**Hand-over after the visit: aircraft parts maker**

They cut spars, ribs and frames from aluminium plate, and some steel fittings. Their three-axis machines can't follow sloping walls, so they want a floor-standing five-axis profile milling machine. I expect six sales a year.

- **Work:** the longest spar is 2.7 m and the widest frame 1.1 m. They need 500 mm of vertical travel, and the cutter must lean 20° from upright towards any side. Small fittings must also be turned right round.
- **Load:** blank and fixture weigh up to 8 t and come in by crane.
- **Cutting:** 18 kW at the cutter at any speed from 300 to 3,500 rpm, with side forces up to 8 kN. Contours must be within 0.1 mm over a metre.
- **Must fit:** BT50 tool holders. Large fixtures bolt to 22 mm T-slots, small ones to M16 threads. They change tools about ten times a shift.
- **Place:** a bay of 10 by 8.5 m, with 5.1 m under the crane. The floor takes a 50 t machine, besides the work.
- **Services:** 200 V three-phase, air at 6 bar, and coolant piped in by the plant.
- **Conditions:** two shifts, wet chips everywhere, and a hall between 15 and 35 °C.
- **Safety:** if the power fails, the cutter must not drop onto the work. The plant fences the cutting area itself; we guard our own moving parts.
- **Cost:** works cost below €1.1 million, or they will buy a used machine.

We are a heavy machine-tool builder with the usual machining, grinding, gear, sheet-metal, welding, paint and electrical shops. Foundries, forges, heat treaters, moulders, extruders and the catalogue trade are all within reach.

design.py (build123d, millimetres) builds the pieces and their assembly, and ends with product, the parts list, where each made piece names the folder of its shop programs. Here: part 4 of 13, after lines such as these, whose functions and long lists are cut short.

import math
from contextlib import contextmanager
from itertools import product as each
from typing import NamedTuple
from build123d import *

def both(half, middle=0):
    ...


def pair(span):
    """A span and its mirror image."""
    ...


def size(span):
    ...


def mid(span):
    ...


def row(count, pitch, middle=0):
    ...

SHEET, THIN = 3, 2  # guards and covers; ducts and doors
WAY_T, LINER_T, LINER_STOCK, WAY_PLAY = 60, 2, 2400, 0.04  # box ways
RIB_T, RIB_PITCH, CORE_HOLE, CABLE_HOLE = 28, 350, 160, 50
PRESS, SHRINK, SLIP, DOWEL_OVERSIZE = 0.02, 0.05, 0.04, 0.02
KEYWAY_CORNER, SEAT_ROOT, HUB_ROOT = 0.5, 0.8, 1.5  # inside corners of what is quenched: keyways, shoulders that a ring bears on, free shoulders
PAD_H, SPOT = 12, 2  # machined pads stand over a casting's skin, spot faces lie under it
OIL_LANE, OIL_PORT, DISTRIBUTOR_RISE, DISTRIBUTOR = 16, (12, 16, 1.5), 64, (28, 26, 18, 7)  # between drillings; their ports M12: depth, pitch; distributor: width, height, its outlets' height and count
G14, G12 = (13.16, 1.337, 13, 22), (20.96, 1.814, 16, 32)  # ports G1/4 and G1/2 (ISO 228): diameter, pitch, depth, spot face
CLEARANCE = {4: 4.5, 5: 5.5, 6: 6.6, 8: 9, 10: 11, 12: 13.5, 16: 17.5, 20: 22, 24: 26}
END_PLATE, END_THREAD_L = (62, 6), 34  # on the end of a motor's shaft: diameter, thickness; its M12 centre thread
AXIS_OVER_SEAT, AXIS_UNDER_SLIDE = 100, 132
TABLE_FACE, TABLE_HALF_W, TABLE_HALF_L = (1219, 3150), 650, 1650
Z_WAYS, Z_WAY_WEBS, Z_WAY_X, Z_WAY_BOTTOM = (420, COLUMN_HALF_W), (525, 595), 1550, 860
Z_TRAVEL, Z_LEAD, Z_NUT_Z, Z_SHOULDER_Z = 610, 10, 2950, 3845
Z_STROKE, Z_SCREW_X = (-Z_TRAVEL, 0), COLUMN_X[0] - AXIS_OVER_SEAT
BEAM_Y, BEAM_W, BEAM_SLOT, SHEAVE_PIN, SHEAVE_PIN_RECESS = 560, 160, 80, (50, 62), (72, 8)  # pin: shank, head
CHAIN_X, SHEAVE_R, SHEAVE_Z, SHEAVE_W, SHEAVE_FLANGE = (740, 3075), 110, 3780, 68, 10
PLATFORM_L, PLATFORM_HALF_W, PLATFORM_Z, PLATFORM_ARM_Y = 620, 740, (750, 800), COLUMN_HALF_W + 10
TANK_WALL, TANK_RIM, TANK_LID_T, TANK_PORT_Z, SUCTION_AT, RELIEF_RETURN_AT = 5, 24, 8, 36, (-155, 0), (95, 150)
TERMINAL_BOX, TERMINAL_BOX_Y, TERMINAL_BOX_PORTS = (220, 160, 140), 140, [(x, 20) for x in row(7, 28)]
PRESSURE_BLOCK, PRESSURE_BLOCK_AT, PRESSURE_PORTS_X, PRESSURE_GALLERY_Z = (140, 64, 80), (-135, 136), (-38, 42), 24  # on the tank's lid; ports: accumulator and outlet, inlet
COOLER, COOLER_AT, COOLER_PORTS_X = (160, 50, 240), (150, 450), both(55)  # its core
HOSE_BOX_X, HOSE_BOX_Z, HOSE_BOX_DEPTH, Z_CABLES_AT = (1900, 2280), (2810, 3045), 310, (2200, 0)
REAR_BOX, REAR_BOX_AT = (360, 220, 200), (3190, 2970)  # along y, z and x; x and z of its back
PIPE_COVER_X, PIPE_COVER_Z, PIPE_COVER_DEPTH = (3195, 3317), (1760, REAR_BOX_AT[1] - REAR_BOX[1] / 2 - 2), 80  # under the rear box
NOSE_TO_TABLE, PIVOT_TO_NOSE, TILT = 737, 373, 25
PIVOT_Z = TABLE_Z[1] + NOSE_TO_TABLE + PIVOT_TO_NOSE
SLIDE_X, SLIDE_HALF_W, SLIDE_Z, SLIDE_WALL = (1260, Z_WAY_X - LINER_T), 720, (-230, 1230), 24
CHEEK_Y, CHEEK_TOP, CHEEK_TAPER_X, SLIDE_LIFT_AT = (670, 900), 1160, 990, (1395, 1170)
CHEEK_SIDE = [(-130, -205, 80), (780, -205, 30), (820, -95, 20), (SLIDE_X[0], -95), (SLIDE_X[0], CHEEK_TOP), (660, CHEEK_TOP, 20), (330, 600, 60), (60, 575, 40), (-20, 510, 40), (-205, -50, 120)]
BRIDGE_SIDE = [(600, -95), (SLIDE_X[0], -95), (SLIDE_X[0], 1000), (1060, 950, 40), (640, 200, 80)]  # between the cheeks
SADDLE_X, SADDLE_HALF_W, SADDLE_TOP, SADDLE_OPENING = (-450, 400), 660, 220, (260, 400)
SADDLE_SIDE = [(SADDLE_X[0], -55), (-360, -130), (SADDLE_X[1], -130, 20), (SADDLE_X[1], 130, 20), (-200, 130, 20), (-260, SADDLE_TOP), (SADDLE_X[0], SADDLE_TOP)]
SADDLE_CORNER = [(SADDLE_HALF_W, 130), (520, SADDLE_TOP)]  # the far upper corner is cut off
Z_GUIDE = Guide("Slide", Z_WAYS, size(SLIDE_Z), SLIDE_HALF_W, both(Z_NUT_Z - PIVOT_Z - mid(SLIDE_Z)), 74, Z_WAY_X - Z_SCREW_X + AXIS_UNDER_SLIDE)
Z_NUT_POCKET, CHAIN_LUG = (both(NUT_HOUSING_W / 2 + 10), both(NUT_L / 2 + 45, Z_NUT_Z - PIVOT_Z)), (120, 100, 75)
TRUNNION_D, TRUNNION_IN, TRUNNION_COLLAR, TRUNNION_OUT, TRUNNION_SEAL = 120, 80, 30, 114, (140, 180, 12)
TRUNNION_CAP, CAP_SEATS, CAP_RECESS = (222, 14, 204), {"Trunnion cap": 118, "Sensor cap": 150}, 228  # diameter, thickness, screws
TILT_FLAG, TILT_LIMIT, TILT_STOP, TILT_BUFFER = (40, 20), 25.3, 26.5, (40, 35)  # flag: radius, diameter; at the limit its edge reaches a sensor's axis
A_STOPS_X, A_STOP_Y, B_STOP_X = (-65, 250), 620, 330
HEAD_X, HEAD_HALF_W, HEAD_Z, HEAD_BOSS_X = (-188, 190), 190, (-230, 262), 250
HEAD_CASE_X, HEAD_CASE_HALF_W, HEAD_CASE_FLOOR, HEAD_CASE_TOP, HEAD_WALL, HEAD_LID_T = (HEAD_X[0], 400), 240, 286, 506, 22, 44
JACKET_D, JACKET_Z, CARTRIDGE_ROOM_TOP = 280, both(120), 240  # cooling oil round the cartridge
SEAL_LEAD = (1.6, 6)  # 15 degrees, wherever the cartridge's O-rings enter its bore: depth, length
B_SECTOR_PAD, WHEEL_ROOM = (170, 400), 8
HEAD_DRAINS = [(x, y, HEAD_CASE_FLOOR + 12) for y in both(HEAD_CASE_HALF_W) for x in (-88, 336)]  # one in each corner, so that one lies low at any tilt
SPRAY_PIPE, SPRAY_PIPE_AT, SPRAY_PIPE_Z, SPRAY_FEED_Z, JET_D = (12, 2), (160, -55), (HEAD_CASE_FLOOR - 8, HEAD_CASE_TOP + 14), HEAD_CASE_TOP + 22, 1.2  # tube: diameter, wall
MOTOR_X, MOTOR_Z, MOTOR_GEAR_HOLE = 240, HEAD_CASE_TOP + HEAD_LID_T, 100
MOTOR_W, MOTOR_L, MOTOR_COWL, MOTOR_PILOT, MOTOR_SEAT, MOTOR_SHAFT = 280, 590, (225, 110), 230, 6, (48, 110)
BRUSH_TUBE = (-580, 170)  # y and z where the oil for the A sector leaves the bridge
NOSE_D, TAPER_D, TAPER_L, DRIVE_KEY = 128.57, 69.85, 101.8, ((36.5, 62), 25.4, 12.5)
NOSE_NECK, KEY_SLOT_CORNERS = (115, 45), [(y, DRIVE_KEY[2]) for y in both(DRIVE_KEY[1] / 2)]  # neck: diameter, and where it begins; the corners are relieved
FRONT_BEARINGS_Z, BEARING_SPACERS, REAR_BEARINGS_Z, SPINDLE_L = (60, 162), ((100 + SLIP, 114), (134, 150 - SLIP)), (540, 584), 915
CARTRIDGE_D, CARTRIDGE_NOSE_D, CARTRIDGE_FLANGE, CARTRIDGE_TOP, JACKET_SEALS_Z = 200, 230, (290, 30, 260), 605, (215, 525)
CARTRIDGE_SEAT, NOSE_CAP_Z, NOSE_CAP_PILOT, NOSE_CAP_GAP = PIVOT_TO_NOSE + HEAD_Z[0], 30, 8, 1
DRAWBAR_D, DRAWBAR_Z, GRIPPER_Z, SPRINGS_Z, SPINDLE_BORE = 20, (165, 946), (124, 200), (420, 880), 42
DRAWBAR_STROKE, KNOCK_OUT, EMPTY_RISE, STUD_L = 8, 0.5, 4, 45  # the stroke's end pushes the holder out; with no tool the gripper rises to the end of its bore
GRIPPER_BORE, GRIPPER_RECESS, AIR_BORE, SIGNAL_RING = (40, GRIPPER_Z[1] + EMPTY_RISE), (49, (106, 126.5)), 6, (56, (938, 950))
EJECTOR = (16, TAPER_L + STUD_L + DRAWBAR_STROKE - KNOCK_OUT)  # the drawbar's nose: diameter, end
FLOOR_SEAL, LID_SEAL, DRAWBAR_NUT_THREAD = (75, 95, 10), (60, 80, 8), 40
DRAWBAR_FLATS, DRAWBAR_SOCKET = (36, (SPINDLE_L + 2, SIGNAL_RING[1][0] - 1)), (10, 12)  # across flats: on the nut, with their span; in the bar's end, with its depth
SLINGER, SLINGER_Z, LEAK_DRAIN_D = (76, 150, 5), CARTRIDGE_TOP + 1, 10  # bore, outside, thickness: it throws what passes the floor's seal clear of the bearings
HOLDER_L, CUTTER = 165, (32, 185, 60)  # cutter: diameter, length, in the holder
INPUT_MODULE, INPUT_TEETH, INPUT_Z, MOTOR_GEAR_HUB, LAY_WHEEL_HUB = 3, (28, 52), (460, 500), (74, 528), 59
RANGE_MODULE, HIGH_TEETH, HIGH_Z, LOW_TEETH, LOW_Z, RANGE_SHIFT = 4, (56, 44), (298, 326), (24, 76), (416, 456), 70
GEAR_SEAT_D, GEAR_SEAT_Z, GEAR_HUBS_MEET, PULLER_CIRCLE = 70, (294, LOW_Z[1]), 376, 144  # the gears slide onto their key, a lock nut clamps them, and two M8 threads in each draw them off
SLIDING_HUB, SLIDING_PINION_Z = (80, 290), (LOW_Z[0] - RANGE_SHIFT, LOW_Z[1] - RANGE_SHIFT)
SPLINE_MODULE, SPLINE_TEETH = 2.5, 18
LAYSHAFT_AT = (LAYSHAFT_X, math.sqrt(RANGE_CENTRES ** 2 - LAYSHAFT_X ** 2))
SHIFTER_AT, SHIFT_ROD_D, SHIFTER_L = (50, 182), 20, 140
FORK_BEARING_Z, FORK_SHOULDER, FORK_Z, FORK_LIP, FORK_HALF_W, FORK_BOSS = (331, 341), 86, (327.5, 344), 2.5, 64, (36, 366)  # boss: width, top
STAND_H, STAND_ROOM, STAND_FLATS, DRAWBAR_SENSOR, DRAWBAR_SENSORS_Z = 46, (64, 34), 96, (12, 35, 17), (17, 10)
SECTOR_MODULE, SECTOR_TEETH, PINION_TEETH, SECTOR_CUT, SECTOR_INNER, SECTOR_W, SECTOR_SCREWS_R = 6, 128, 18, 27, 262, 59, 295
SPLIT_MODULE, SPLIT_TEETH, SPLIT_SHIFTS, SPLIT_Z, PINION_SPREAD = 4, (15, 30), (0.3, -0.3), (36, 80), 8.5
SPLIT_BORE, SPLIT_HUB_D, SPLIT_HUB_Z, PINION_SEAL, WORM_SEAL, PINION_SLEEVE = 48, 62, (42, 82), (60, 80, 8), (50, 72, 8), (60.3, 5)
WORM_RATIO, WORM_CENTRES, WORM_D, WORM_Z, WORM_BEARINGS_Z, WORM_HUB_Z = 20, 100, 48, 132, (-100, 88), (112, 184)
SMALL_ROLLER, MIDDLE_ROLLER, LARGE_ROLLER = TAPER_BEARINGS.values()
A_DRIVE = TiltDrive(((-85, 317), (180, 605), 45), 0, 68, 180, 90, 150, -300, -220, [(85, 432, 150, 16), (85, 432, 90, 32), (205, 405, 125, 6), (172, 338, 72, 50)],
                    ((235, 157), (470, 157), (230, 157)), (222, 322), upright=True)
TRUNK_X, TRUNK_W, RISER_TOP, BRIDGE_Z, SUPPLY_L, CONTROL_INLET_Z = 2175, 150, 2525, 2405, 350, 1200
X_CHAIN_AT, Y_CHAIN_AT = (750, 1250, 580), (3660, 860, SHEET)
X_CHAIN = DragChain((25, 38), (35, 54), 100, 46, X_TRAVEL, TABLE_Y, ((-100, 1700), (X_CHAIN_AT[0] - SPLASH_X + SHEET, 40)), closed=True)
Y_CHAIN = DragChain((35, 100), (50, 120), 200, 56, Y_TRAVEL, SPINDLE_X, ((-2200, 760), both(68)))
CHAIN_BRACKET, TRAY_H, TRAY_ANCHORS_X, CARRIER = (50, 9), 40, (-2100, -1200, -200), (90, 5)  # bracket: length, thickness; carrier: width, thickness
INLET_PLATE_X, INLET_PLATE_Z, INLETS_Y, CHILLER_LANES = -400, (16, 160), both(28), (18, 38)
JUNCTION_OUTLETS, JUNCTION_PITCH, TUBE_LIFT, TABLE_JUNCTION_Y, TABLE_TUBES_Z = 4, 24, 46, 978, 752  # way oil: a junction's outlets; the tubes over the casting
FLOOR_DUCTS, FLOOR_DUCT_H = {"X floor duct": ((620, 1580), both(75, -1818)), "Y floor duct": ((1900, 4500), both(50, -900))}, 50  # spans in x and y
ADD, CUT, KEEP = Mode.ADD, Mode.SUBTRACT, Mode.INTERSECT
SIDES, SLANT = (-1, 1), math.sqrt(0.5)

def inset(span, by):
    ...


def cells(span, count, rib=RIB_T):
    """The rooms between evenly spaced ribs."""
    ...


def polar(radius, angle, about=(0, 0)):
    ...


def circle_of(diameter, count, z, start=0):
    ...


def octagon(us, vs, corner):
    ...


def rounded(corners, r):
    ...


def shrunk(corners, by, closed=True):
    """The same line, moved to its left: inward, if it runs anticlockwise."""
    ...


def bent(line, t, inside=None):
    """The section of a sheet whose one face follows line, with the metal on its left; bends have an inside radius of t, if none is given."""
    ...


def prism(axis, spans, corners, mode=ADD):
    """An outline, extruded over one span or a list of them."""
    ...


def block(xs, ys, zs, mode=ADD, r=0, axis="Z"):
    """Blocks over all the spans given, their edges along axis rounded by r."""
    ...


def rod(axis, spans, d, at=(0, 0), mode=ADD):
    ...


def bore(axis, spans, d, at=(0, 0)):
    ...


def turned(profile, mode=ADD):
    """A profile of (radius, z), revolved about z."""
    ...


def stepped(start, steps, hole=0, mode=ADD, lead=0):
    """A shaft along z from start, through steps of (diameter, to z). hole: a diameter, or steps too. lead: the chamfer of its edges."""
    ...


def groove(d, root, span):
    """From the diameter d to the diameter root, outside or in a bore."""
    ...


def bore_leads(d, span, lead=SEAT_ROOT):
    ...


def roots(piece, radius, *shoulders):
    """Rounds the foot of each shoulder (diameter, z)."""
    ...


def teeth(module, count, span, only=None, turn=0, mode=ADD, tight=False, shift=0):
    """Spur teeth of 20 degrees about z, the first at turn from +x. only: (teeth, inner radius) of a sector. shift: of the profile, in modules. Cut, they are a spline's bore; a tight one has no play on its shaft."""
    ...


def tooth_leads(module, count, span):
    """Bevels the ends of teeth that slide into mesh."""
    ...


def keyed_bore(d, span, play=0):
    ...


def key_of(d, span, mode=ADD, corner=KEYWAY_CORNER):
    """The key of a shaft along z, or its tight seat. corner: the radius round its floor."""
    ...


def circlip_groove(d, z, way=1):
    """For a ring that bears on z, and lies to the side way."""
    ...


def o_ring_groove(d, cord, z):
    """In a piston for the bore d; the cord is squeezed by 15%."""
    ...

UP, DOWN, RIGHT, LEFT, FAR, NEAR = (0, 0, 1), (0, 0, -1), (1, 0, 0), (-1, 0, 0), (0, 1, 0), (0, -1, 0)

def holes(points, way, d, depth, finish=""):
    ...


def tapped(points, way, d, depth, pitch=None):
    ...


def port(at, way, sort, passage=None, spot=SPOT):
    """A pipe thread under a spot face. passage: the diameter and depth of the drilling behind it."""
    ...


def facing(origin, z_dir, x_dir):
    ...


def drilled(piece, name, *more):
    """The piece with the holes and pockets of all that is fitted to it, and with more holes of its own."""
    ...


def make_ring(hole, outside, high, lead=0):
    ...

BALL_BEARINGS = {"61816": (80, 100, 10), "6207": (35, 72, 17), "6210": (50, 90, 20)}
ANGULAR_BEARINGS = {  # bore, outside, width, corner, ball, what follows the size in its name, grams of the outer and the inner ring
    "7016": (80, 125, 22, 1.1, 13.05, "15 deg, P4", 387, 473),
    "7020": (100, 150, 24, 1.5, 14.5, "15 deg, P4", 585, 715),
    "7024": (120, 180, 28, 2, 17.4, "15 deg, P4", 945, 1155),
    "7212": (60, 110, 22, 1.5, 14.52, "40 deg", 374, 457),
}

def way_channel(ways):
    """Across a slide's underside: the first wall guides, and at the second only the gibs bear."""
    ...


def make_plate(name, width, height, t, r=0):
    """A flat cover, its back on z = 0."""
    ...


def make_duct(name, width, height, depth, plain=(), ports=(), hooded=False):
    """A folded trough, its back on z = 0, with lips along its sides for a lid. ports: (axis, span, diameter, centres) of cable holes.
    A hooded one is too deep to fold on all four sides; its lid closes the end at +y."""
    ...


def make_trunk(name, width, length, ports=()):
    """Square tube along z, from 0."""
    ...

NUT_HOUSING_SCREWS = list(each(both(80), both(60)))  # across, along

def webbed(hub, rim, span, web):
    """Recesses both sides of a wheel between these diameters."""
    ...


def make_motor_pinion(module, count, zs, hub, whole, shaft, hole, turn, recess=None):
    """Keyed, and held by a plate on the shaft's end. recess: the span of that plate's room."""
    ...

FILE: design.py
def make_air_unit():
    """Filter, regulator, gauge and solenoid valve on a bulkhead stud, which is its inlet; the outlet is on top."""
    with BuildPart() as unit:
        stepped(-50, [(12, -20), (G12[0], 0), (30, 40)], lead=1)
        block(both(27), both(27), (40, 170), r=6)
        rod("X", (0, 50), 42, (0, 80))
        rod("Y", (-85, 0), 40, (0, 80))
        block(both(15), (0, 75), (125, 160), r=4)
        bore("Z", (-50, 170), 8)
    return unit.part


def make_coolant_valve():
    """Its stud is the inlet; the coil faces +x."""
    with BuildPart() as valve:
        stepped(-50, [(18, -20), (G12[0], 0), (30, 15), (19, 110)], lead=0.6)
        block(both(20), both(20), (15, 75), r=5)
        rod("X", (0, 70), 36, (0, 45))
        bore("Z", (-50, 110), 13)
    return valve.part


def make_supply_coupling():
    with BuildPart() as coupling:
        stepped(-50, [(18, -20), (G12[0], 0), (19, 50)], 13, lead=0.6)
        prism("Z", (0, 12), [p[:2] for p in circle_of(31, 6, 0)])
        bore("Z", (0, 12), 13)
    return coupling.part


def make_pump_set():
    """Motor and vane pump on one foot; the fan faces +x."""
    axis = (0, 125)
    with BuildPart() as pump:
        block((-60, 140), both(110), (0, 16), r=10)
        block((-50, 130), both(60), (16, 50))
        rod("X", (-80, 150), 180, axis)
        with Locations(facing((35, *axis), RIGHT, FAR)), PolarLocations(95, 13, -30, 260):
            Box(20, 4, 210)
        rod("X", (150, 235), 215, axis)
        rod("X", (-95, -80), 200, axis)
        block((-215, -95), both(62), both(62, axis[1]), r=20, axis="X")
        block((-10, 90), (-165, -85), both(50, axis[1]), r=8, axis="Y")
        rod("Z", (-270, 70), 27, SUCTION_AT)
        rod("Z", (-360, -270), 64, SUCTION_AT)  # strainer
        rod("Z", (180, 250), 14, (-190, 0))
        rod("X", both(14, -190), 63, (0, 260))  # pressure gauge
        with Locations(facing((235, *axis), RIGHT, FAR)), PolarLocations(66, 12):
            Box(50, 14, 10, mode=CUT)
        return drilled(pump, "Hydraulic pump set")


def make_lube_pump():
    with BuildPart() as pump:
        block(both(65), both(65), (0, 10), r=10)
        stepped(10, [(90, 60), (104, 150)])
        rod("X", (0, 85), 16, (0, 40))
        block((-100, -30), both(36), (20, 50), r=3)  # four outlets
        stepped(-370, [(40, -330), (14, 0)])  # suction tube with strainer
        rod("X", (85, 110), 56, (0, 45))  # pressure gauge
        return drilled(pump, "Lube pump")


def make_pressure_block():
    """One gallery joins the pump's inlet, the accumulator, the outlet and the pressure switch."""
    (length, width, high), (back, front), z = PRESSURE_BLOCK, PRESSURE_PORTS_X, PRESSURE_GALLERY_Z
    with BuildPart() as manifold:
        block(both(length / 2), both(width / 2), (0, high))
        return drilled(manifold, "Pressure block", *(port((x, 0, high), DOWN, G12, (14, high - z + 7), 0) for x in (back, front)),
                       port((back, width / 2, z), NEAR, G12, (12, width / 2), 0), port((length / 2, 0, z), LEFT, G14, (11, length / 2 - back), 0))


SAFETY_BLOCK = (50, 50, 40)  # side, height, and how far its tank nipple reaches


def make_accumulator():
    """Sold on its safety block, whose inside is the maker's: the relief valve at -x and the hand release at -y both open to the nipple at +y."""
    side, high, nipple = SAFETY_BLOCK
    with BuildPart() as vessel:
        turned([(0, -12), (G12[0] / 2, -12), (G12[0] / 2, 0), (17, 0), (17, high + 30), (58, high + 30, 40), (58, high + 145, 44), (12, high + 145), (12, high + 168), (0, high + 168)])
        prism("Z", (high + 2, high + 18), [p[:2] for p in circle_of(47.3, 6, 0)])
        block(both(side / 2), both(side / 2), (2, high), r=4)
        rod("X", (-55, 0), 22, (0, high / 2))  # relief valve
        rod("Y", (-38, nipple), 12, (0, high / 2))
        rod("Y", (-50, -38), 32, (0, high / 2))  # hand release
        bore("Y", (side / 2, nipple), 6, (0, high / 2))
        bore("Z", (-12, high + 30), 12)
    return vessel.part


LINE_VALVE, CHECK_VALVE = (25, 55, 6), (31, 70, 12)  # across corners, length, passage


def make_line_valve(sort, corners, length, passage):
    """A hexagon on a pipe stud, with the hose's nipple on top; its inside is the maker's."""
    with BuildPart() as valve:
        stepped(-12, [(sort[0], 0), (0.8 * corners, length - 14), (passage + 6, length)])
        prism("Z", (2, length - 16), [p[:2] for p in circle_of(corners, 6, 0)])
        bore("Z", (-12, length), passage)
    return valve.part


def make_pressure_switch():
    with BuildPart() as switch:
        stepped(-12, [(G14[0], 0), (19, 2), (26, 46), (12, 60)], lead=0.6)
        prism("Z", (2, 14), [p[:2] for p in circle_of(31.2, 6, 0)])
        bore("Z", (-12, 4), 3)
    return switch.part


def make_oil_cooler():
    """Tubes between two headers; the fan at +y draws air through them, and both ports are on top."""
    width, deep, high = COOLER
    with BuildPart() as cooler:
        block(both(width / 2), (-55, 95), (0, 6), r=8)
        block(both(width / 2), both(deep / 2), (6, high), r=4)
        block([both(3, x) for x in row(13, 11)], both(deep / 2), (40, high - 34), CUT)
        block(both(width / 2 - 4), (deep / 2, deep / 2 + 40), both(width / 2 - 4, high / 2), r=8, axis="Y")
        with Locations(facing((0, deep / 2 + 20, high / 2), FAR, RIGHT)), PolarLocations(48, 16):
            Box(44, 8, 40, mode=CUT)
        rod("Z", (high, high + 25), 26, [(x, 0) for x in COOLER_PORTS_X])
        bore("Z", (high - 20, high + 25), 14, [(x, 0) for x in COOLER_PORTS_X])
        return drilled(cooler, "Oil cooler")


# ---- Ways for hoses and cables
def make_drag_chain(name, chain):
    (clear, inner), (high, width), r, top = chain.inside, chain.outside, chain.radius, chain.height
    tip, bar, (reach, thick) = chain.bend + top / 2, (high - clear) / 2 - 2.5, CHAIN_BRACKET
    runs = [(start, z, round((chain.bend - start) / chain.pitch)) for start, z in ((0, high / 2), (chain.at, top - high / 2))]
    in_bend = round(math.pi * r / chain.pitch)
    links = [Pos(mid(cell), 0, z) for start, z, count in runs for cell in cells((start, chain.bend), count, 0)]
    links += [Pos(chain.bend, 0, top / 2) * Rot(0, -mid(cell), 0) * Pos(0, 0, -r) for cell in cells((0, 180), in_bend, 0)]
    with BuildPart() as carrier:
        prism("Y", pair((inner / 2, width / 2)), [(0, 0), (tip, 0, top / 2), (tip, top, top / 2), (chain.at, top), (chain.at, top - high),
                                                  (tip - high, top - high, top / 2 - high), (tip - high, high, top / 2 - high), (0, high)])
        with Locations(links):
            with Locations([(0, 0, z) for z in both((clear + bar) / 2)]):
                Box((1.04 if chain.closed else 0.4) * chain.pitch, inner, bar)
            with Locations([(chain.pitch / 3, y, 0) for y in both(width / 2)]):
                Box(2, 4, high + 8, mode=CUT)
        block((-reach, 0), both(width / 2), (0, thick))
        block((chain.at - reach, chain.at), both(width / 2), (top - thick, top))
        bore("Z", (top - thick, top), CLEARANCE[6], bracket_holes(chain, chain.at))
        return drilled(carrier, name)


def bracket_holes(chain, end):
    return [(end - CHAIN_BRACKET[0] / 2, y) for y in both(chain.outside[1] / 2 - 8)]


def make_chain_tray(name, chain, anchors=()):
    xs, (near, far) = chain.tray
    with BuildPart() as tray:
        prism("X", xs, bent([(near, TRAY_H), (near, -SHEET), (far, -SHEET), (far, TRAY_H)], SHEET))
        return drilled(tray, name, holes([(x, 0, 0) for x in anchors], DOWN, CLEARANCE[10], SHEET))


def make_carrier(name, chain, line):
    """Leads a drag chain's moving end. line: (y, z) between where it is fixed and its foot, from either end."""
    (width, t), foot = CARRIER, chain.height + 1
    with BuildPart() as carrier:
        prism("X", both(width / 2, chain.at - CHAIN_BRACKET[0] / 2), bent(line, t, 1.5 * t))
        return drilled(carrier, name, tapped([(*at, foot) for at in bracket_holes(chain, chain.at)], UP, 6, t))


def make_table_carrier():
    side, foot = X_CHAIN_AT[0] - TABLE_HALF_W, X_CHAIN.height + 1
    return make_carrier("Table carrier", X_CHAIN, [(-32, foot), (side, foot), (side, foot + 75)])


def make_column_carrier():
    side, deck, foot = -80, PLATFORM_Z[1] - Y_CHAIN_AT[2], Y_CHAIN.height + 1
    return make_carrier("Column carrier", Y_CHAIN, [(PLATFORM_HALF_W - 50 - Y_CHAIN_AT[1], deck), (side, deck), (side, foot), (Y_CHAIN.outside[1] / 2 + 8, foot)])


def make_inlet_plate():
    """Stands in the column's tray, over the table's oil hose."""
    with BuildPart() as plate:
        block((INLET_PLATE_X, INLET_PLATE_X + 6), inset(Y_CHAIN.tray[1], SHEET), INLET_PLATE_Z, r=3, axis="X")
        return drilled(plate, "Inlet plate")


def make_floor_duct(name):
    """Rectangular tube, anchored to the floor through its lower wall."""
    length, width = map(size, FLOOR_DUCTS[name])
    anchors = both(length / 2 - 60)
    with BuildPart() as duct:
        block(both(length / 2), both(width / 2), (0, FLOOR_DUCT_H), r=2 * SHEET, axis="X")
        block(both(length / 2), both(width / 2 - SHEET), (SHEET, FLOOR_DUCT_H - SHEET), CUT, SHEET, "X")
        return drilled(duct, name, holes([(x, 0, FLOOR_DUCT_H) for x in anchors], DOWN, 18, SHEET), holes([(x, 0, 0) for x in anchors], UP, CLEARANCE[8], SHEET))


def make_pipe_cover():
    """Over the lines that rise at the column's side, which is y = 0."""
    (front, back), deep = PIPE_COVER_X, PIPE_COVER_DEPTH
    with BuildPart() as cover:
        prism("Z", PIPE_COVER_Z, bent([(back, 0), (back, -deep), (front, -deep), (front, 0), (front - 36, 0)], THIN))
        return drilled(cover, "Pipe cover")


def make_terminal_box():
    return make_duct("Terminal box", *TERMINAL_BOX, ports=[("Z", (0, THIN), 20, TERMINAL_BOX_PORTS)])


def make_terminal_box_lid():
    return make_plate("Terminal box lid", *TERMINAL_BOX[:2], THIN)


def make_hose_box():
    return make_duct("Hose box", *HOSE_BOX, hooded=True, ports=[
        ("Y", (-HOSE_BOX[1] / 2, 0), 50, HOSE_BOX_PORTS),  # hoses to the slide
        *(("X", (0, HOSE_BOX[0]), d, (z - mid(HOSE_BOX_Z), out)) for d, (z, out) in zip(LINK_BORES, BOX_LINKS)),  # to the link duct
        ("Z", (0, THIN), CABLE_HOLE),  # into the column
    ])


def make_rear_box():
    return make_duct("Rear box", *REAR_BOX, hooded=True, ports=[
        ("Y", (-REAR_BOX[1] / 2, 0), 50, REAR_BOX_PORTS),  # hoses from the cabinets
        ("Y", (-REAR_BOX[1] / 2, 0), 26, REAR_BOX_OUTLETS),  # down to the platform
        *(("Z", (0, THIN), d, (REAR_BOX[0] / 2 - out, z - REAR_BOX_AT[1])) for d, (z, out) in zip(LINK_BORES, BOX_LINKS)),  # to the link duct
    ])


def make_link_duct():
    return make_trunk("Link duct", TRUNK_W, REAR_BOX_AT[0] - HOSE_BOX_X[1])


def make_oil_junction():
    """On a stud M8; the inlet faces +x, the outlets -y."""
    xs, half = row(JUNCTION_OUTLETS, JUNCTION_PITCH), JUNCTION_OUTLETS * JUNCTION_PITCH / 2 + 4
    with BuildPart() as junction:
        stepped(-14, [(8, 0), (16, TUBE_LIFT - 10)])
        block(both(half), both(10), both(10, TUBE_LIFT))
        rod("X", (half, half + 12), 13, (0, TUBE_LIFT))
        rod("Y", (-22, -10), 12, [(x, TUBE_LIFT) for x in xs])
        bore("X", (xs[0] - 4, half + 12), 5, (0, TUBE_LIFT))
        bore("Y", (-22, 0), 4, [(x, TUBE_LIFT) for x in xs])
    return junction.part


def make_tube_clip():
    """On a stud M8, for two tubes along x."""
    with BuildPart() as clip:
        stepped(-14, [(8, 0), (14, TUBE_LIFT - 7)])
        block(both(8), both(13), (TUBE_LIFT - 7, TUBE_LIFT + 1.5))
        bore("X", both(8), 6, [(y, TUBE_LIFT) for y in both(6)])
    return clip.part


# ---- Slide, swivel saddle and spindle head
def pinions_of(drive):
    return [polar(SECTOR_MODULE * (SECTOR_TEETH + PINION_TEETH) / 2, at) for at in both(PINION_SPREAD, drive.bearing)]


def middle_gear_of(drive):
    a, b = pinions_of(drive)
    return polar(math.sqrt((SPLIT_MODULE * sum(SPLIT_TEETH) / 2) ** 2 - math.dist(a, b) ** 2 / 4), drive.bearing, (mid((a[0], b[0])), mid((a[1], b[1]))))


def worm_of(drive):
    """The worm's middle; its z points to the motor."""
    return facing((*polar(WORM_CENTRES, drive.worm_side, middle_gear_of(drive)), WORM_Z), (*polar(1, drive.motor_way), 0), UP)


def meshing(count, at, other_count, other_at, other_turn):
    """The turn at which a gear's teeth lie in the gaps of another."""
    line = math.degrees(math.atan2(at[1] - other_at[1], at[0] - other_at[0]))
    return line + 180 - 180 / count + (line - other_turn) * other_count / count


def tilt_stops():
    """The seats of the buffers that the saddle's top and the head's gear case meet, in the head's frame."""
    (d, high), sin, cos, top = TILT_BUFFER, math.sin(math.radians(TILT_STOP)), math.cos(math.radians(TILT_STOP)), SADDLE_SIDE[3][1]
    over_saddle = [(x, A_STOP_Y, round((top + d / 2 + abs(x) * sin) / cos + high - d / 2)) for x in A_STOPS_X]
    return over_saddle, [(B_STOP_X, y, top) for y in both(round((HEAD_Z[1] - d / 2 - (top + high - d / 2) * cos) / sin))]


def make_tilt_buffer():
    d, high = TILT_BUFFER
    with BuildPart() as buffer:
        turned([(0, -16), (5, -16), (5, 0), (d / 2, 0), (d / 2, high, d / 2 - 1), (0, high)])
    return buffer.part


Z_NUT_SCREWS, Z_NUT_REACH = [(Z_SCREW_X - AXIS_UNDER_SLIDE - 48, u, Z_NUT_Z - PIVOT_Z + v) for u, v in NUT_HOUSING_SCREWS], 480


def cast_slide():
    half, wall, front = SLIDE_HALF_W, SLIDE_WALL, SLIDE_X[0] + SLIDE_WALL
    prism("Y", pair(CHEEK_Y), CHEEK_SIDE)
    for side in SIDES:
        prism("Z", SLIDE_Z, [(CHEEK_TAPER_X, side * CHEEK_Y[1]), (SLIDE_X[0], side * half), (SLIDE_X[0], side * CHEEK_Y[1])], CUT)
    prism("Y", both(CHEEK_Y[0]), BRIDGE_SIDE)
    block((SLIDE_X[0], Z_WAY_X + WAY_T), both(half), SLIDE_Z)
    block((SLIDE_X[1], Z_WAY_X + WAY_T), way_channel(Z_WAYS), SLIDE_Z, CUT)
    block(both(CHAIN_LUG[0] / 2, CHAIN_X[0]), pair((BEAM_Y - CHAIN_LUG[1] / 2, CHEEK_Y[0] + wall)), (CHEEK_TOP - CHAIN_LUG[2], CHEEK_TOP), r=20)
    for x, y, z in tilt_stops()[0]:
        block(both(25, x), (y - 25, CHEEK_Y[0] + 10), (z, z + 50), r=8)
    inner, outer = inset(CHEEK_Y, wall + 4)
    room = [(min(u, CHEEK_TAPER_X - 10), v, 25) for u, v in shrunk(CHEEK_SIDE, wall + 6)[1:-1]]
    for ys, upper in zip(pair((inner, outer)), ([*room[:-2], *pinions_of(A_DRIVE), (-40, 350, 25)], room)):
        prism("Y", ys, [(130, room[0][1], 15), *upper, (-108, 150, 25), (0, 0)], CUT)
    for side in SIDES:
        prism("Z", inset((BRIDGE_SIDE[0][1], CHEEK_TOP), 55), [(CHEEK_TAPER_X - 10, side * inner), (CHEEK_TAPER_X - 10, side * outer), (SLIDE_X[0] - 20, side * inner, 18)], CUT)
    prism("Y", cells(both(CHEEK_Y[0]), 3, wall), rounded(shrunk(BRIDGE_SIDE, wall), 30), CUT)
    ribs = [both(20, mid(SLIDE_Z) + z) for z in Z_GUIDE.galleries]
    rooms_z = [(SLIDE_Z[0] + 40, ribs[0][0]), *cells((ribs[0][1], ribs[1][0]), 2, wall), (ribs[1][1], SLIDE_Z[1] - 40)]
    block((front, SLIDE_X[1] - 40), pair((150, half - 45)), rooms_z, CUT, 30, "X")
    bore("X", (SLIDE_X[1] - 40, SLIDE_X[1]), 200, [(y, mid(z)) for y in both(290) for z in rooms_z])  # to empty the sand
    block((front, SLIDE_X[1]), Z_NUT_POCKET[0], [*rooms_z[:2], (rooms_z[2][0], Z_NUT_POCKET[1][0] - wall)], CUT, 30, "X")
    block((front, Z_NUT_SCREWS[0][0] - SPOT), Z_NUT_POCKET[0], (Z_NUT_POCKET[1][0], rooms_z[-1][1]), CUT, 30, "X")
    block((Z_WAY_X - Z_GUIDE.gallery_z - 18, SLIDE_X[1] - 40), both(half), [both(3.5 * OIL_LANE + 4, mid(rib)) for rib in ribs])  # the oil drillings run in these
    bore("Y", both(160), 100, (front + 80, mid(rooms_z[-1])))
    bore("X", both(wall, SLIDE_X[0]), CORE_HOLE, [(y, mid(rooms_z[1])) for y in row(3, 330)])
    bore("Y", both(CHEEK_Y[0] + 40), 240, (850, 170))
    bore("Y", pair((CHEEK_Y[0], inner)), CORE_HOLE, (470, 0))
    block((Z_SCREW_X - AXIS_UNDER_SLIDE, SLIDE_X[1]), *Z_NUT_POCKET, CUT, 20, "X")
    rod("Y", pair((half - 85, half)), 100, SLIDE_LIFT_AT)
    rod("Y", (-CHEEK_Y[1], -CHEEK_Y[0]), 136, pinions_of(A_DRIVE))
    bore("Y", (-CHEEK_Y[1], -CHEEK_Y[0]), PINION_SEAL[1], pinions_of(A_DRIVE))
    rod("Y", pair(CHEEK_Y), 280)
    bore("Y", pair(CHEEK_Y), ANGULAR_BEARINGS["7024"][1])
    for side, seat in zip(SIDES, CAP_SEATS.values()):
        bore("Y", tuple(sorted((side * (SADDLE_HALF_W + seat), side * CHEEK_Y[1]))), CAP_RECESS)


def make_slide():
    anchors = tapped([(CHAIN_X[0], y, CHEEK_TOP) for y in both(BEAM_Y)], DOWN, 30, CHAIN_LUG[2])
    lifting = [holes((SLIDE_LIFT_AT[0], side * SLIDE_HALF_W, SLIDE_LIFT_AT[1]), (0, -side, 0), 56, 60, "flat") for side in SIDES]
    with BuildPart() as slide:
        cast_slide()
        bore("Y", (-CHEEK_Y[1], -CHEEK_Y[1] - A_DRIVE.pinion_bearing_z), LARGE_ROLLER[1], pinions_of(A_DRIVE))
        return drilled(slide, "Slide", anchors, *lifting, holes((BRIDGE_SIDE[0][0], *BRUSH_TUBE), RIGHT, 12, 130, "flat"), holes([(x - Z_NUT_REACH, y, z) for x, y, z in Z_NUT_SCREWS], RIGHT, 42, Z_NUT_REACH, "flat"))


A_SECTOR_SEAT = -CHEEK_Y[1] - A_DRIVE.sector_z


def cast_swivel_saddle():
    half, wall, (open_x, open_y) = SADDLE_HALF_W, 28, SADDLE_OPENING
    ear = [(0, 0), *(polar(365, A_DRIVE.bearing + turn) for turn in (-42, -14, 14, 42))]
    prism("Y", both(half), SADDLE_SIDE)
    prism("X", SADDLE_X, [*SADDLE_CORNER, (half, SADDLE_TOP)], CUT)
    prism("Y", (A_SECTOR_SEAT, A_SECTOR_SEAT + 55), ear)  # carries the A sector
    block(both(open_x), both(open_y), both(SADDLE_TOP), CUT, 60)
    block([(-330, -100), (100, SADDLE_X[1] - wall)], pair((open_y + wall, half - wall)), both(100), CUT, 25)
    block(both(100 - wall), pair((open_y + wall, half - TRUNNION_IN - wall)), both(100), CUT, 25)
    block((open_x + wall, SADDLE_X[1] - wall), pair((130, 500)), both(100), CUT, 25)
    front = [(SADDLE_X[0] + wall, -42), (-350, -100), (-open_x - wall, -100), (-open_x - wall, SADDLE_TOP - 40), (SADDLE_X[0] + wall, SADDLE_TOP - 40)]
    prism("Y", pair((140, 500)), rounded(front, 20), CUT)
    bore("Y", pair((open_y - 40, open_y + 60)), 70, [(x, 0) for x in row(3, 162)])  # to empty the sand
    bore("X", pair((open_x, open_x + wall)), 110, [(y, 0) for y in both(250)])
    bore("X", SADDLE_X, ANGULAR_BEARINGS["7024"][1])
    bore("X", (SADDLE_X[0], -HEAD_BOSS_X - CAP_SEATS["Trunnion cap"]), CAP_RECESS)
    bore("Y", pair((half - TRUNNION_IN - 2, half)), TRUNNION_D)


def make_swivel_saddle():
    with BuildPart() as saddle:
        cast_swivel_saddle()
        return drilled(saddle, "Swivel saddle", tapped([(-86, y, SADDLE_SIDE[3][1]) for y in both(470)], DOWN, 20, 40))  # for eye bolts


TRUNNION_END = TRUNNION_COLLAR + 2 * ANGULAR_BEARINGS["7024"][2]


def make_trunnion():
    """The tilt's limit sensors see the hole in its end."""
    with BuildPart() as pin:
        stepped(-TRUNNION_IN, [(TRUNNION_D + 4 * PRESS, 0), (TRUNNION_SEAL[0], TRUNNION_COLLAR), (TRUNNION_D + PRESS, TRUNNION_END - 2), (TRUNNION_D, TRUNNION_OUT)], lead=1.5)
        thread_relief(TRUNNION_D, TRUNNION_END)
        return drilled(pin, "Trunnion", holes((TILT_FLAG[0], 0, TRUNNION_OUT), DOWN, TILT_FLAG[1], 12), tapped((0, 0, TRUNNION_OUT), DOWN, 20, 45))  # the thread takes a puller


def thread_relief(d, z):
    """Where a lock nut's thread meets the seat of what it clamps."""
    groove(d + 1, d - 3, both(2, z))


def make_trunnion_cap(name):
    """Its spigot is ground to length, to preload the bearings against those across the way."""
    seat, (d, t, _) = CAP_SEATS[name], TRUNNION_CAP
    with BuildPart() as cap:
        stepped(TRUNNION_END, [(ANGULAR_BEARINGS["7024"][1] - SLIP, seat), (d, seat + t)], lead=1)
        bore("Z", (TRUNNION_END, seat), 162)
        return drilled(cap, name)


def cast_head_housing():
    ys, wide, low = both(HEAD_HALF_W), both(HEAD_CASE_HALF_W), HEAD_Z[1]
    front, back = inset(HEAD_CASE_X, HEAD_WALL)
    block(HEAD_CASE_X, wide, (low, HEAD_CASE_TOP), r=40)
    prism("X", HEAD_CASE_X, octagon(wide, (low, MOTOR_Z), 20), KEEP)
    prism("Z", HEAD_Z, rounded(octagon(HEAD_X, ys, 70), 20))
    block((HEAD_X[0], HEAD_X[0] + 80), ys, (B_SECTOR_PAD[0], low))  # carries the B sector
    rod("X", both(HEAD_BOSS_X), 200)
    block((front + 36, back), inset(wide, HEAD_WALL), (HEAD_CASE_FLOOR, HEAD_CASE_TOP), CUT, 30)
    block((front, back), inset(wide, HEAD_WALL), (HEAD_CASE_FLOOR + 34, HEAD_CASE_TOP), CUT, 30)
    bore("Z", inset((HIGH_Z[0], HIGH_Z[1] + RANGE_SHIFT), -WHEEL_ROOM), RANGE_MODULE * (HIGH_TEETH[0] + 2) + 2 * WHEEL_ROOM, LAYSHAFT_AT)
    rod("Z", (low - 16, low), 110, LAYSHAFT_AT)
    stepped(HEAD_Z[0], [(CARTRIDGE_D, JACKET_Z[0]), (JACKET_D, JACKET_Z[1]), (CARTRIDGE_D, CARTRIDGE_ROOM_TOP - 55), (JACKET_D, CARTRIDGE_ROOM_TOP)], mode=CUT)
    bore("X", pair((HEAD_BOSS_X - TRUNNION_IN - 2, HEAD_BOSS_X)), TRUNNION_D)


def head_floor_bores():
    """(diameter, depth, centre), down from the gear case's floor."""
    _, seat, width = BALL_BEARINGS["6207"]
    return [(FLOOR_SEAL[0] + 5, HEAD_CASE_FLOOR - CARTRIDGE_ROOM_TOP, (0, 0)), (*FLOOR_SEAL[1:], (0, 0)), (seat - 10, width + 3, LAYSHAFT_AT), (seat, width, LAYSHAFT_AT)]


def seal_leads():
    """The sections of the cones at the mouth of the cartridge's bore, and at both ends of the jacket."""
    (deep, length), r = SEAL_LEAD, CARTRIDGE_D / 2
    return [[(r - 10, z - way), (r + deep, z - way), (r + deep, z), (r, z + way * length), (r - 10, z + way * length)] for z, way in ((HEAD_Z[0], 1), *zip(JACKET_Z, SIDES))]


def make_head_housing():
    jacket = [port((0, side * HEAD_HALF_W, z), (0, -side, 0), G12, (14, HEAD_HALF_W - JACKET_D / 2 + 1)) for side, z in zip(SIDES, inset(JACKET_Z, 20))]
    nozzles = [port((*at, HEAD_Z[0]), UP, G14, (10, 68), 0) + port((at[0], side * HEAD_HALF_W, HEAD_Z[0] + 60), (0, -side, 0), G14, (8, HEAD_HALF_W - abs(at[1]))) for side, at in zip(SIDES, NOZZLES_AT)]
    drains = [port(at, NEAR if at[1] > 0 else FAR, G12) for at in HEAD_DRAINS]
    leak = holes((HEAD_X[1], 0, CARTRIDGE_ROOM_TOP - 49), LEFT, LEAK_DRAIN_D, HEAD_X[1] - JACKET_D / 2 + 2)
    pipe_seat = holes((*SPRAY_PIPE_AT, HEAD_CASE_FLOOR), DOWN, SPRAY_PIPE[0] + 0.1, HEAD_CASE_FLOOR - SPRAY_PIPE_Z[0] + 1, "flat")
    with BuildPart() as housing:
        cast_head_housing()
        for section in seal_leads():
            turned(section, CUT)
        for d, deep, at in head_floor_bores():
            bore("Z", (HEAD_CASE_FLOOR - deep, HEAD_CASE_FLOOR), d, at)
        return drilled(housing, "Head housing", *jacket, *nozzles, *drains, leak, pipe_seat)

def cast_head_lid():
    block(HEAD_CASE_X, both(HEAD_CASE_HALF_W), (HEAD_CASE_TOP, MOTOR_Z), r=40)
    bore("Z", (HEAD_CASE_TOP, MOTOR_Z), MOTOR_GEAR_HOLE, (MOTOR_X, 0))


def head_lid_bores():
    """(diameter, depth, centre), up from the lid's underside."""
    _, seat, width = BALL_BEARINGS["6207"]
    return [(STAND_ROOM[0], HEAD_LID_T, (0, 0)), (*LID_SEAL[1:], (0, 0)), (seat - 10, width + 3, LAYSHAFT_AT), (seat, width + 0.2, LAYSHAFT_AT)]


def make_head_lid():
    (x, y), (d, wall) = SPRAY_PIPE_AT, SPRAY_PIPE
    jet = port((x, -HEAD_CASE_HALF_W, SPRAY_FEED_Z), FAR, G14, (d - 2 * wall, HEAD_CASE_HALF_W + y + 6), 0)
    jet += holes((x, y, HEAD_CASE_TOP), UP, d + 0.1, SPRAY_PIPE_Z[1] - HEAD_CASE_TOP, "flat") + holes((x, y, HEAD_CASE_TOP), UP, 6, SPRAY_FEED_Z - HEAD_CASE_TOP)
    rod_hole = holes((*SHIFTER_AT, MOTOR_Z), DOWN, SHIFT_ROD_D + 0.1, HEAD_LID_T, "reamed")
    with BuildPart() as lid:
        cast_head_lid()
        bore("Z", (MOTOR_Z - MOTOR_SEAT, MOTOR_Z), MOTOR_PILOT, (MOTOR_X, 0))
        for d, deep, at in head_lid_bores():
            bore("Z", (HEAD_CASE_TOP, HEAD_CASE_TOP + deep), d, at)
        return drilled(lid, "Head lid", jet, rod_hole, tapped([(-110, 170, MOTOR_Z), (300, -190, MOTOR_Z)], DOWN, 16, 34))  # for eye bolts


SPINDLE_NUTS = {100: (FRONT_BEARINGS_Z[1], 22), 80: (REAR_BEARINGS_Z[1], 18), GEAR_SEAT_D: (PIVOT_TO_NOSE + GEAR_SEAT_Z[1], 18)}  # by the thread: seat, height
SPINDLE_KEY_Z = both(70, PIVOT_TO_NOSE + mid(GEAR_SEAT_Z))


def make_spindle():
    wide, (low, edge) = GRIPPER_RECESS
    front, rear, gears = ([(d + PRESS / 2 * (-1 if d == GEAR_SEAT_D else 1), z - 2), (d, z + high + 4)] for d, (z, high) in SPINDLE_NUTS.items())
    with BuildPart() as spindle:
        stepped(0, [(NOSE_D, NOSE_NECK[1]), (NOSE_NECK[0], FRONT_BEARINGS_Z[0]), *front, (92, REAR_BEARINGS_Z[0]), *rear, (SLINGER[0] + 4 * PRESS, SLINGER_Z + SLINGER[2] + 2), (FLOOR_SEAL[0], PIVOT_TO_NOSE + GEAR_SEAT_Z[0]), *gears, (LID_SEAL[0], SPINDLE_L)], lead=1)
        for d, (z, _) in SPINDLE_NUTS.items():
            thread_relief(d, z)
        turned([(0, 0), (TAPER_D / 2, 0), (TAPER_D / 2 - TAPER_L * 7 / 48, TAPER_L), (0, TAPER_L)], CUT)
        stepped(TAPER_L, [GRIPPER_BORE, (DRAWBAR_D + 0.2, SPRINGS_Z[0]), (SPINDLE_BORE, SPINDLE_L)], mode=CUT)
        turned([(0, low), (wide / 2, low, HUB_ROOT), (wide / 2, edge - (wide - GRIPPER_BORE[0]) / 2, HUB_ROOT), (GRIPPER_BORE[0] / 2, edge), (0, edge)], CUT)  # the fingers open into it, and its cone closes them
        roots(spindle, HUB_ROOT, NOSE_NECK)
        roots(spindle, SEAT_ROOT, (front[0][0], FRONT_BEARINGS_Z[0]), (rear[0][0], REAR_BEARINGS_Z[0]))
        block(both(NOSE_D / 2), both(DRIVE_KEY[1] / 2), (0, DRIVE_KEY[2]), CUT)
        bore("X", both(NOSE_D / 2), 2 * HUB_ROOT, KEY_SLOT_CORNERS)
        key_of(GEAR_SEAT_D, SPINDLE_KEY_Z, CUT, corner=0)  # this end stays soft
        return drilled(spindle, "Spindle")


def make_drive_key():
    with BuildPart() as key:
        block(DRIVE_KEY[0], both(DRIVE_KEY[1] / 2), both(DRIVE_KEY[2]))
        return drilled(key, "Drive key")


def make_spindle_cartridge():
    """The front bearings are clamped in it; the rear pair floats."""
    d, t, _ = CARTRIDGE_FLANGE
    seats = [(ANGULAR_BEARINGS["7020"][1], FRONT_BEARINGS_Z[1]), (136, REAR_BEARINGS_Z[0] - 10), (ANGULAR_BEARINGS["7016"][1], CARTRIDGE_TOP)]
    with BuildPart() as sleeve:
        stepped(FRONT_BEARINGS_Z[0] - NOSE_CAP_PILOT, [(CARTRIDGE_NOSE_D, CARTRIDGE_SEAT - t), (d, CARTRIDGE_SEAT), (CARTRIDGE_D - SLIP, CARTRIDGE_TOP)], seats, lead=1)
        for z in JACKET_SEALS_Z:
            o_ring_groove(CARTRIDGE_D, 4, z)
        return drilled(sleeve, "Spindle cartridge")


def make_slinger():
    return make_ring(*SLINGER, 0.5)


def make_nose_cap():
    """Its flange stands clear of the cartridge, so that the spigot clamps the outer rings even if they are 0.6 under width; sealant then fills the gap."""
    top = FRONT_BEARINGS_Z[0]
    with BuildPart() as cap:
        stepped(NOSE_CAP_Z, [(CARTRIDGE_NOSE_D, top - NOSE_CAP_PILOT - NOSE_CAP_GAP), (ANGULAR_BEARINGS["7020"][1] - SLIP, top)], [(NOSE_D + 0.63, 48), (138, top)])
        chamfer(cap.edges().filter_by(GeomType.CIRCLE).group_by(SortBy.RADIUS)[-1].sort_by(Axis.Z)[0], 6)
        for z in (35, 42):  # labyrinth
            groove(NOSE_D, 136, both(1.5, z))
        return drilled(cap, "Nose cap")


DRAWBAR_HEXAGON = [(u, v, 0.3) for u, v, _ in circle_of((DRAWBAR_SOCKET[0] + 0.1) / math.cos(math.pi / 6), 6, 0)]


def make_drawbar():
    """Its nose knocks the holder out; air blows through it to clean the taper. A hexagon key in its upper end holds it while the nut is wound down."""
    with BuildPart() as bar:
        stepped(EJECTOR[1], [(EJECTOR[0], DRAWBAR_Z[0]), (DRAWBAR_D, DRAWBAR_Z[1])], lead=1.2)
        bore("Z", (EJECTOR[1], DRAWBAR_Z[1]), AIR_BORE)
        prism("Z", (DRAWBAR_Z[1] - DRAWBAR_SOCKET[1], DRAWBAR_Z[1]), DRAWBAR_HEXAGON, CUT)
    return bar.part


def make_drawbar_nut():
    """Sets the springs' force, by a spanner on its flats; its flange is the signal ring."""
    d, zs = SIGNAL_RING
    with BuildPart() as nut:
        stepped(SPRINGS_Z[1], [(SPINDLE_BORE - 0.1, zs[0]), (d, zs[1])], [(DRAWBAR_D + 1, zs[1] - DRAWBAR_NUT_THREAD), (DRAWBAR_D, zs[1])], lead=0.5)
        block(pair((DRAWBAR_FLATS[0] / 2, d)), both(d), DRAWBAR_FLATS[1], CUT)
        return drilled(nut, "Drawbar nut")


def make_gripper():
    with BuildPart() as gripper:
        turned([(8.7, GRIPPER_Z[0]), (19.95, GRIPPER_Z[0]), (19.95, 130), (16, 134), (16, 162), (19.95, 166), (19.95, GRIPPER_Z[1]), (10, GRIPPER_Z[1]),
                (10, DRAWBAR_Z[0]), (11.7, DRAWBAR_Z[0]), (11.7, TAPER_L + 35.2), (8.7, TAPER_L + 32.2)])
        with Locations((0, 0, GRIPPER_Z[0])), PolarLocations(0, 2, angular_range=180):
            Box(42, 2, 76, mode=CUT)
    return gripper.part


def make_tool_holder():
    """With its pull stud."""
    small, top = TAPER_D / 2 - TAPER_L * 7 / 48, TAPER_L
    with BuildPart() as holder:
        turned([(0, -HOLDER_L), (26, -HOLDER_L), (32, 15 - HOLDER_L), (32, -38), (50, -38), (50, -30.7), (42.5, -26.4), (42.5, -20), (50, -15.7), (50, -3), (TAPER_D / 2, -3), (TAPER_D / 2, 0),
                (small, top), (19, top), (19, top + 10), (8.5, top + 10), (8.5, top + 32), (11.5, top + 35), (11.5, top + 42), (9, top + STUD_L), (0, top + STUD_L)])
        block(pair((35.4, 50)), both(25.7 / 2), (-38, 0), CUT)
        bore("Z", (-HOLDER_L, CUTTER[2] - HOLDER_L), CUTTER[0] - PRESS)
    return holder.part


def make_end_mill():
    d, length, held = CUTTER
    with BuildPart() as mill:
        stepped(held - HOLDER_L - length, [(d, held - HOLDER_L)])
        bore("Z", (held - HOLDER_L - length, -HOLDER_L - 40), 0.45 * d, circle_of(0.9 * d, 3, 0))  # straight flutes
    return mill.part


def make_spindle_motor():
    """Its flange is z = 0, the shaft points down."""
    ws = both(MOTOR_W / 2)
    with BuildPart() as motor:
        block(ws, ws, (0, 22), r=10)
        prism("Z", (22, MOTOR_L), octagon(ws, ws, 68))
        rod("Z", (-5, 0), MOTOR_PILOT - SLIP)
        turned([(0, MOTOR_L), (MOTOR_COWL[0] / 2, MOTOR_L), (MOTOR_COWL[0] / 2, MOTOR_L + MOTOR_COWL[1], 45), (0, MOTOR_L + MOTOR_COWL[1])])
        block(both(12), pair((ws[1] - 6, ws[1])), (120, MOTOR_L - 50), CUT)  # cooling air slots
        bore("Z", (-5, 500), MOTOR_SHAFT[0] + 0.1)
        return drilled(motor, "Spindle motor")


def make_spindle_motor_shaft():
    with BuildPart() as shaft:
        stepped(-MOTOR_SHAFT[1], [(MOTOR_SHAFT[0], 499)])
        key_of(MOTOR_SHAFT[0], (5 - MOTOR_SHAFT[1], -20))
        bore("Z", (-MOTOR_SHAFT[1], END_THREAD_L - MOTOR_SHAFT[1]), 12)
    return shaft.part


# ---- Spindle gearbox and tool release
def make_spindle_gear():
    """Of the low range."""
    zs, web = (GEAR_HUBS_MEET, LOW_Z[1]), 18
    with BuildPart() as gear:
        teeth(RANGE_MODULE, LOW_TEETH[1], LOW_Z)
        tooth_leads(RANGE_MODULE, LOW_TEETH[1], LOW_Z)
        webbed(110, 266, LOW_Z, web)
        stepped(zs[0], [(110, mid(LOW_Z))], lead=1)
        keyed_bore(GEAR_SEAT_D, zs)
        bore_leads(GEAR_SEAT_D, zs)
        return drilled(gear, "Spindle gear", tapped(circle_of(PULLER_CIRCLE, 2, mid(LOW_Z) + web / 2, 90), DOWN, 8, web))


def make_range_gear(name, count, hub, zs, hole, turn=0, pullers=()):
    """Of the high range, with a hub over zs."""
    with BuildPart() as gear:
        teeth(RANGE_MODULE, count, HIGH_Z, turn=turn)
        tooth_leads(RANGE_MODULE, count, HIGH_Z)
        stepped(zs[0], [(hub, zs[1])], lead=1)
        roots(gear, HUB_ROOT, *((hub, z) for z in HIGH_Z))
        keyed_bore(hole, zs)
        bore_leads(hole, zs)
        return drilled(gear, name, pullers)


def on_layshaft(counts):
    """The turn at which a gear on the layshaft meshes with its mate on the spindle."""
    return meshing(counts[0], LAYSHAFT_AT, counts[1], (0, 0), 0)


def make_spindle_pinion():
    return make_range_gear("Spindle pinion", HIGH_TEETH[1], 100, (GEAR_SEAT_Z[0], GEAR_HUBS_MEET), GEAR_SEAT_D, pullers=tapped(circle_of(PULLER_CIRCLE, 2, HIGH_Z[1], 90), DOWN, 8, size(HIGH_Z)))


def make_sliding_wheel():
    return make_range_gear("Sliding wheel", HIGH_TEETH[0], FORK_SHOULDER + 4, SLIDING_WHEEL_Z, SLIDING_HUB[0], on_layshaft(HIGH_TEETH))


def make_motor_gear():
    """Shrunk on."""
    turn = meshing(INPUT_TEETH[0], (MOTOR_X, 0), INPUT_TEETH[1], LAYSHAFT_AT, 0)
    return make_motor_pinion(INPUT_MODULE, INPUT_TEETH[0], inset(INPUT_Z, -2), MOTOR_GEAR_HUB[0], (MOTOR_Z - MOTOR_SHAFT[1], MOTOR_GEAR_HUB[1]), MOTOR_SHAFT[0], MOTOR_SHAFT[0] - PRESS, turn)


SPLINE_D = round(SPLINE_MODULE * (SPLINE_TEETH + 2))
SLIDING_WHEEL_Z = (HIGH_Z[0], FORK_BEARING_Z[0])
SLIDING_KEY_Z = both(16, mid(SLIDING_WHEEL_Z))


LAYSHAFT_JOURNAL = BALL_BEARINGS["6207"][0] + PRESS / 2  # k5


def make_layshaft():
    journal, width = LAYSHAFT_JOURNAL, BALL_BEARINGS["6207"][2]
    with BuildPart() as shaft:
        teeth(SPLINE_MODULE, SPLINE_TEETH, (HEAD_CASE_FLOOR, HEAD_CASE_TOP))
        stepped(HEAD_CASE_FLOOR - width, [(journal, HEAD_CASE_TOP + width)], lead=1)
        roots(shaft, SEAT_ROOT, (journal, HEAD_CASE_FLOOR), (journal, HEAD_CASE_TOP))
        circlip_groove(SPLINE_D, INPUT_Z[0], -1)
    return shaft.part


def make_lay_wheel():
    with BuildPart() as wheel:
        teeth(INPUT_MODULE, INPUT_TEETH[1], INPUT_Z)
        stepped(INPUT_Z[0], [(LAY_WHEEL_HUB, HEAD_CASE_TOP)], lead=0.5)
        roots(wheel, HUB_ROOT, (LAY_WHEEL_HUB, INPUT_Z[1]))
        teeth(SPLINE_MODULE, SPLINE_TEETH, (INPUT_Z[0], HEAD_CASE_TOP), mode=CUT)
    return wheel.part


def make_sliding_pinion():
    """Of the low range; its hub carries the wheel of the high range."""
    d, end = SLIDING_HUB
    with BuildPart() as pinion:
        teeth(RANGE_MODULE, LOW_TEETH[0], SLIDING_PINION_Z, turn=on_layshaft(LOW_TEETH))
        tooth_leads(RANGE_MODULE, LOW_TEETH[0], SLIDING_PINION_Z)
        stepped(end, [(d + PRESS, FORK_BEARING_Z[1]), (FORK_SHOULDER - 1, SLIDING_PINION_Z[1])], lead=0.5)
        roots(pinion, KEYWAY_CORNER, (d + PRESS, FORK_BEARING_Z[1]))
        key_of(d, SLIDING_KEY_Z, CUT)
        circlip_groove(d, HIGH_Z[0], -1)
        teeth(SPLINE_MODULE, SPLINE_TEETH, (end, SLIDING_PINION_Z[1]), mode=CUT)
    return pinion.part


FORK_REACH = math.dist(SHIFTER_AT, LAYSHAFT_AT)
FORK_SIDE = [(-FORK_BOSS[0] / 2, FORK_BOSS[0] / 2, 8), (FORK_BOSS[0] / 2 + 10, FORK_BOSS[0] / 2, 12), (FORK_REACH - 45, FORK_HALF_W, 20), (FORK_REACH + 15, FORK_HALF_W, 4)]


def make_shift_fork():
    """Its groove holds the outer ring of the sliding pair's bearing, which lies at +x."""
    r, (boss, top) = BALL_BEARINGS["61816"][1] / 2 + 0.1, FORK_BOSS
    with BuildPart() as fork:
        prism("Z", FORK_Z, [(u, -v, corner) for u, v, corner in FORK_SIDE] + FORK_SIDE[::-1])
        block(both(boss / 2), both(boss / 2), (FORK_Z[1], top), r=FORK_SIDE[0][2])
        for half, zs in ((r - FORK_LIP, FORK_Z), (r, inset(FORK_BEARING_Z, -SLIP))):
            block((FORK_REACH - half, FORK_REACH + 2 * half), both(half), zs, CUT, half)
        return drilled(fork, "Shift fork", tapped((0, 0, top), DOWN, 16, top - FORK_Z[0]))


def spray_jets():
    """(height, direction) of a jet for each mesh: high range, low range, input."""
    lay, motor = Vector(LAYSHAFT_AT), Vector(MOTOR_X, 0)
    meshes = [lay * (counts[1] / sum(counts)) for counts in (HIGH_TEETH, LOW_TEETH)] + [motor + (lay - motor) * (INPUT_TEETH[0] / sum(INPUT_TEETH))]
    return [(mid(zs), (mesh - Vector(SPRAY_PIPE_AT)).normalized()) for zs, mesh in zip((HIGH_Z, LOW_Z, INPUT_Z), meshes)]
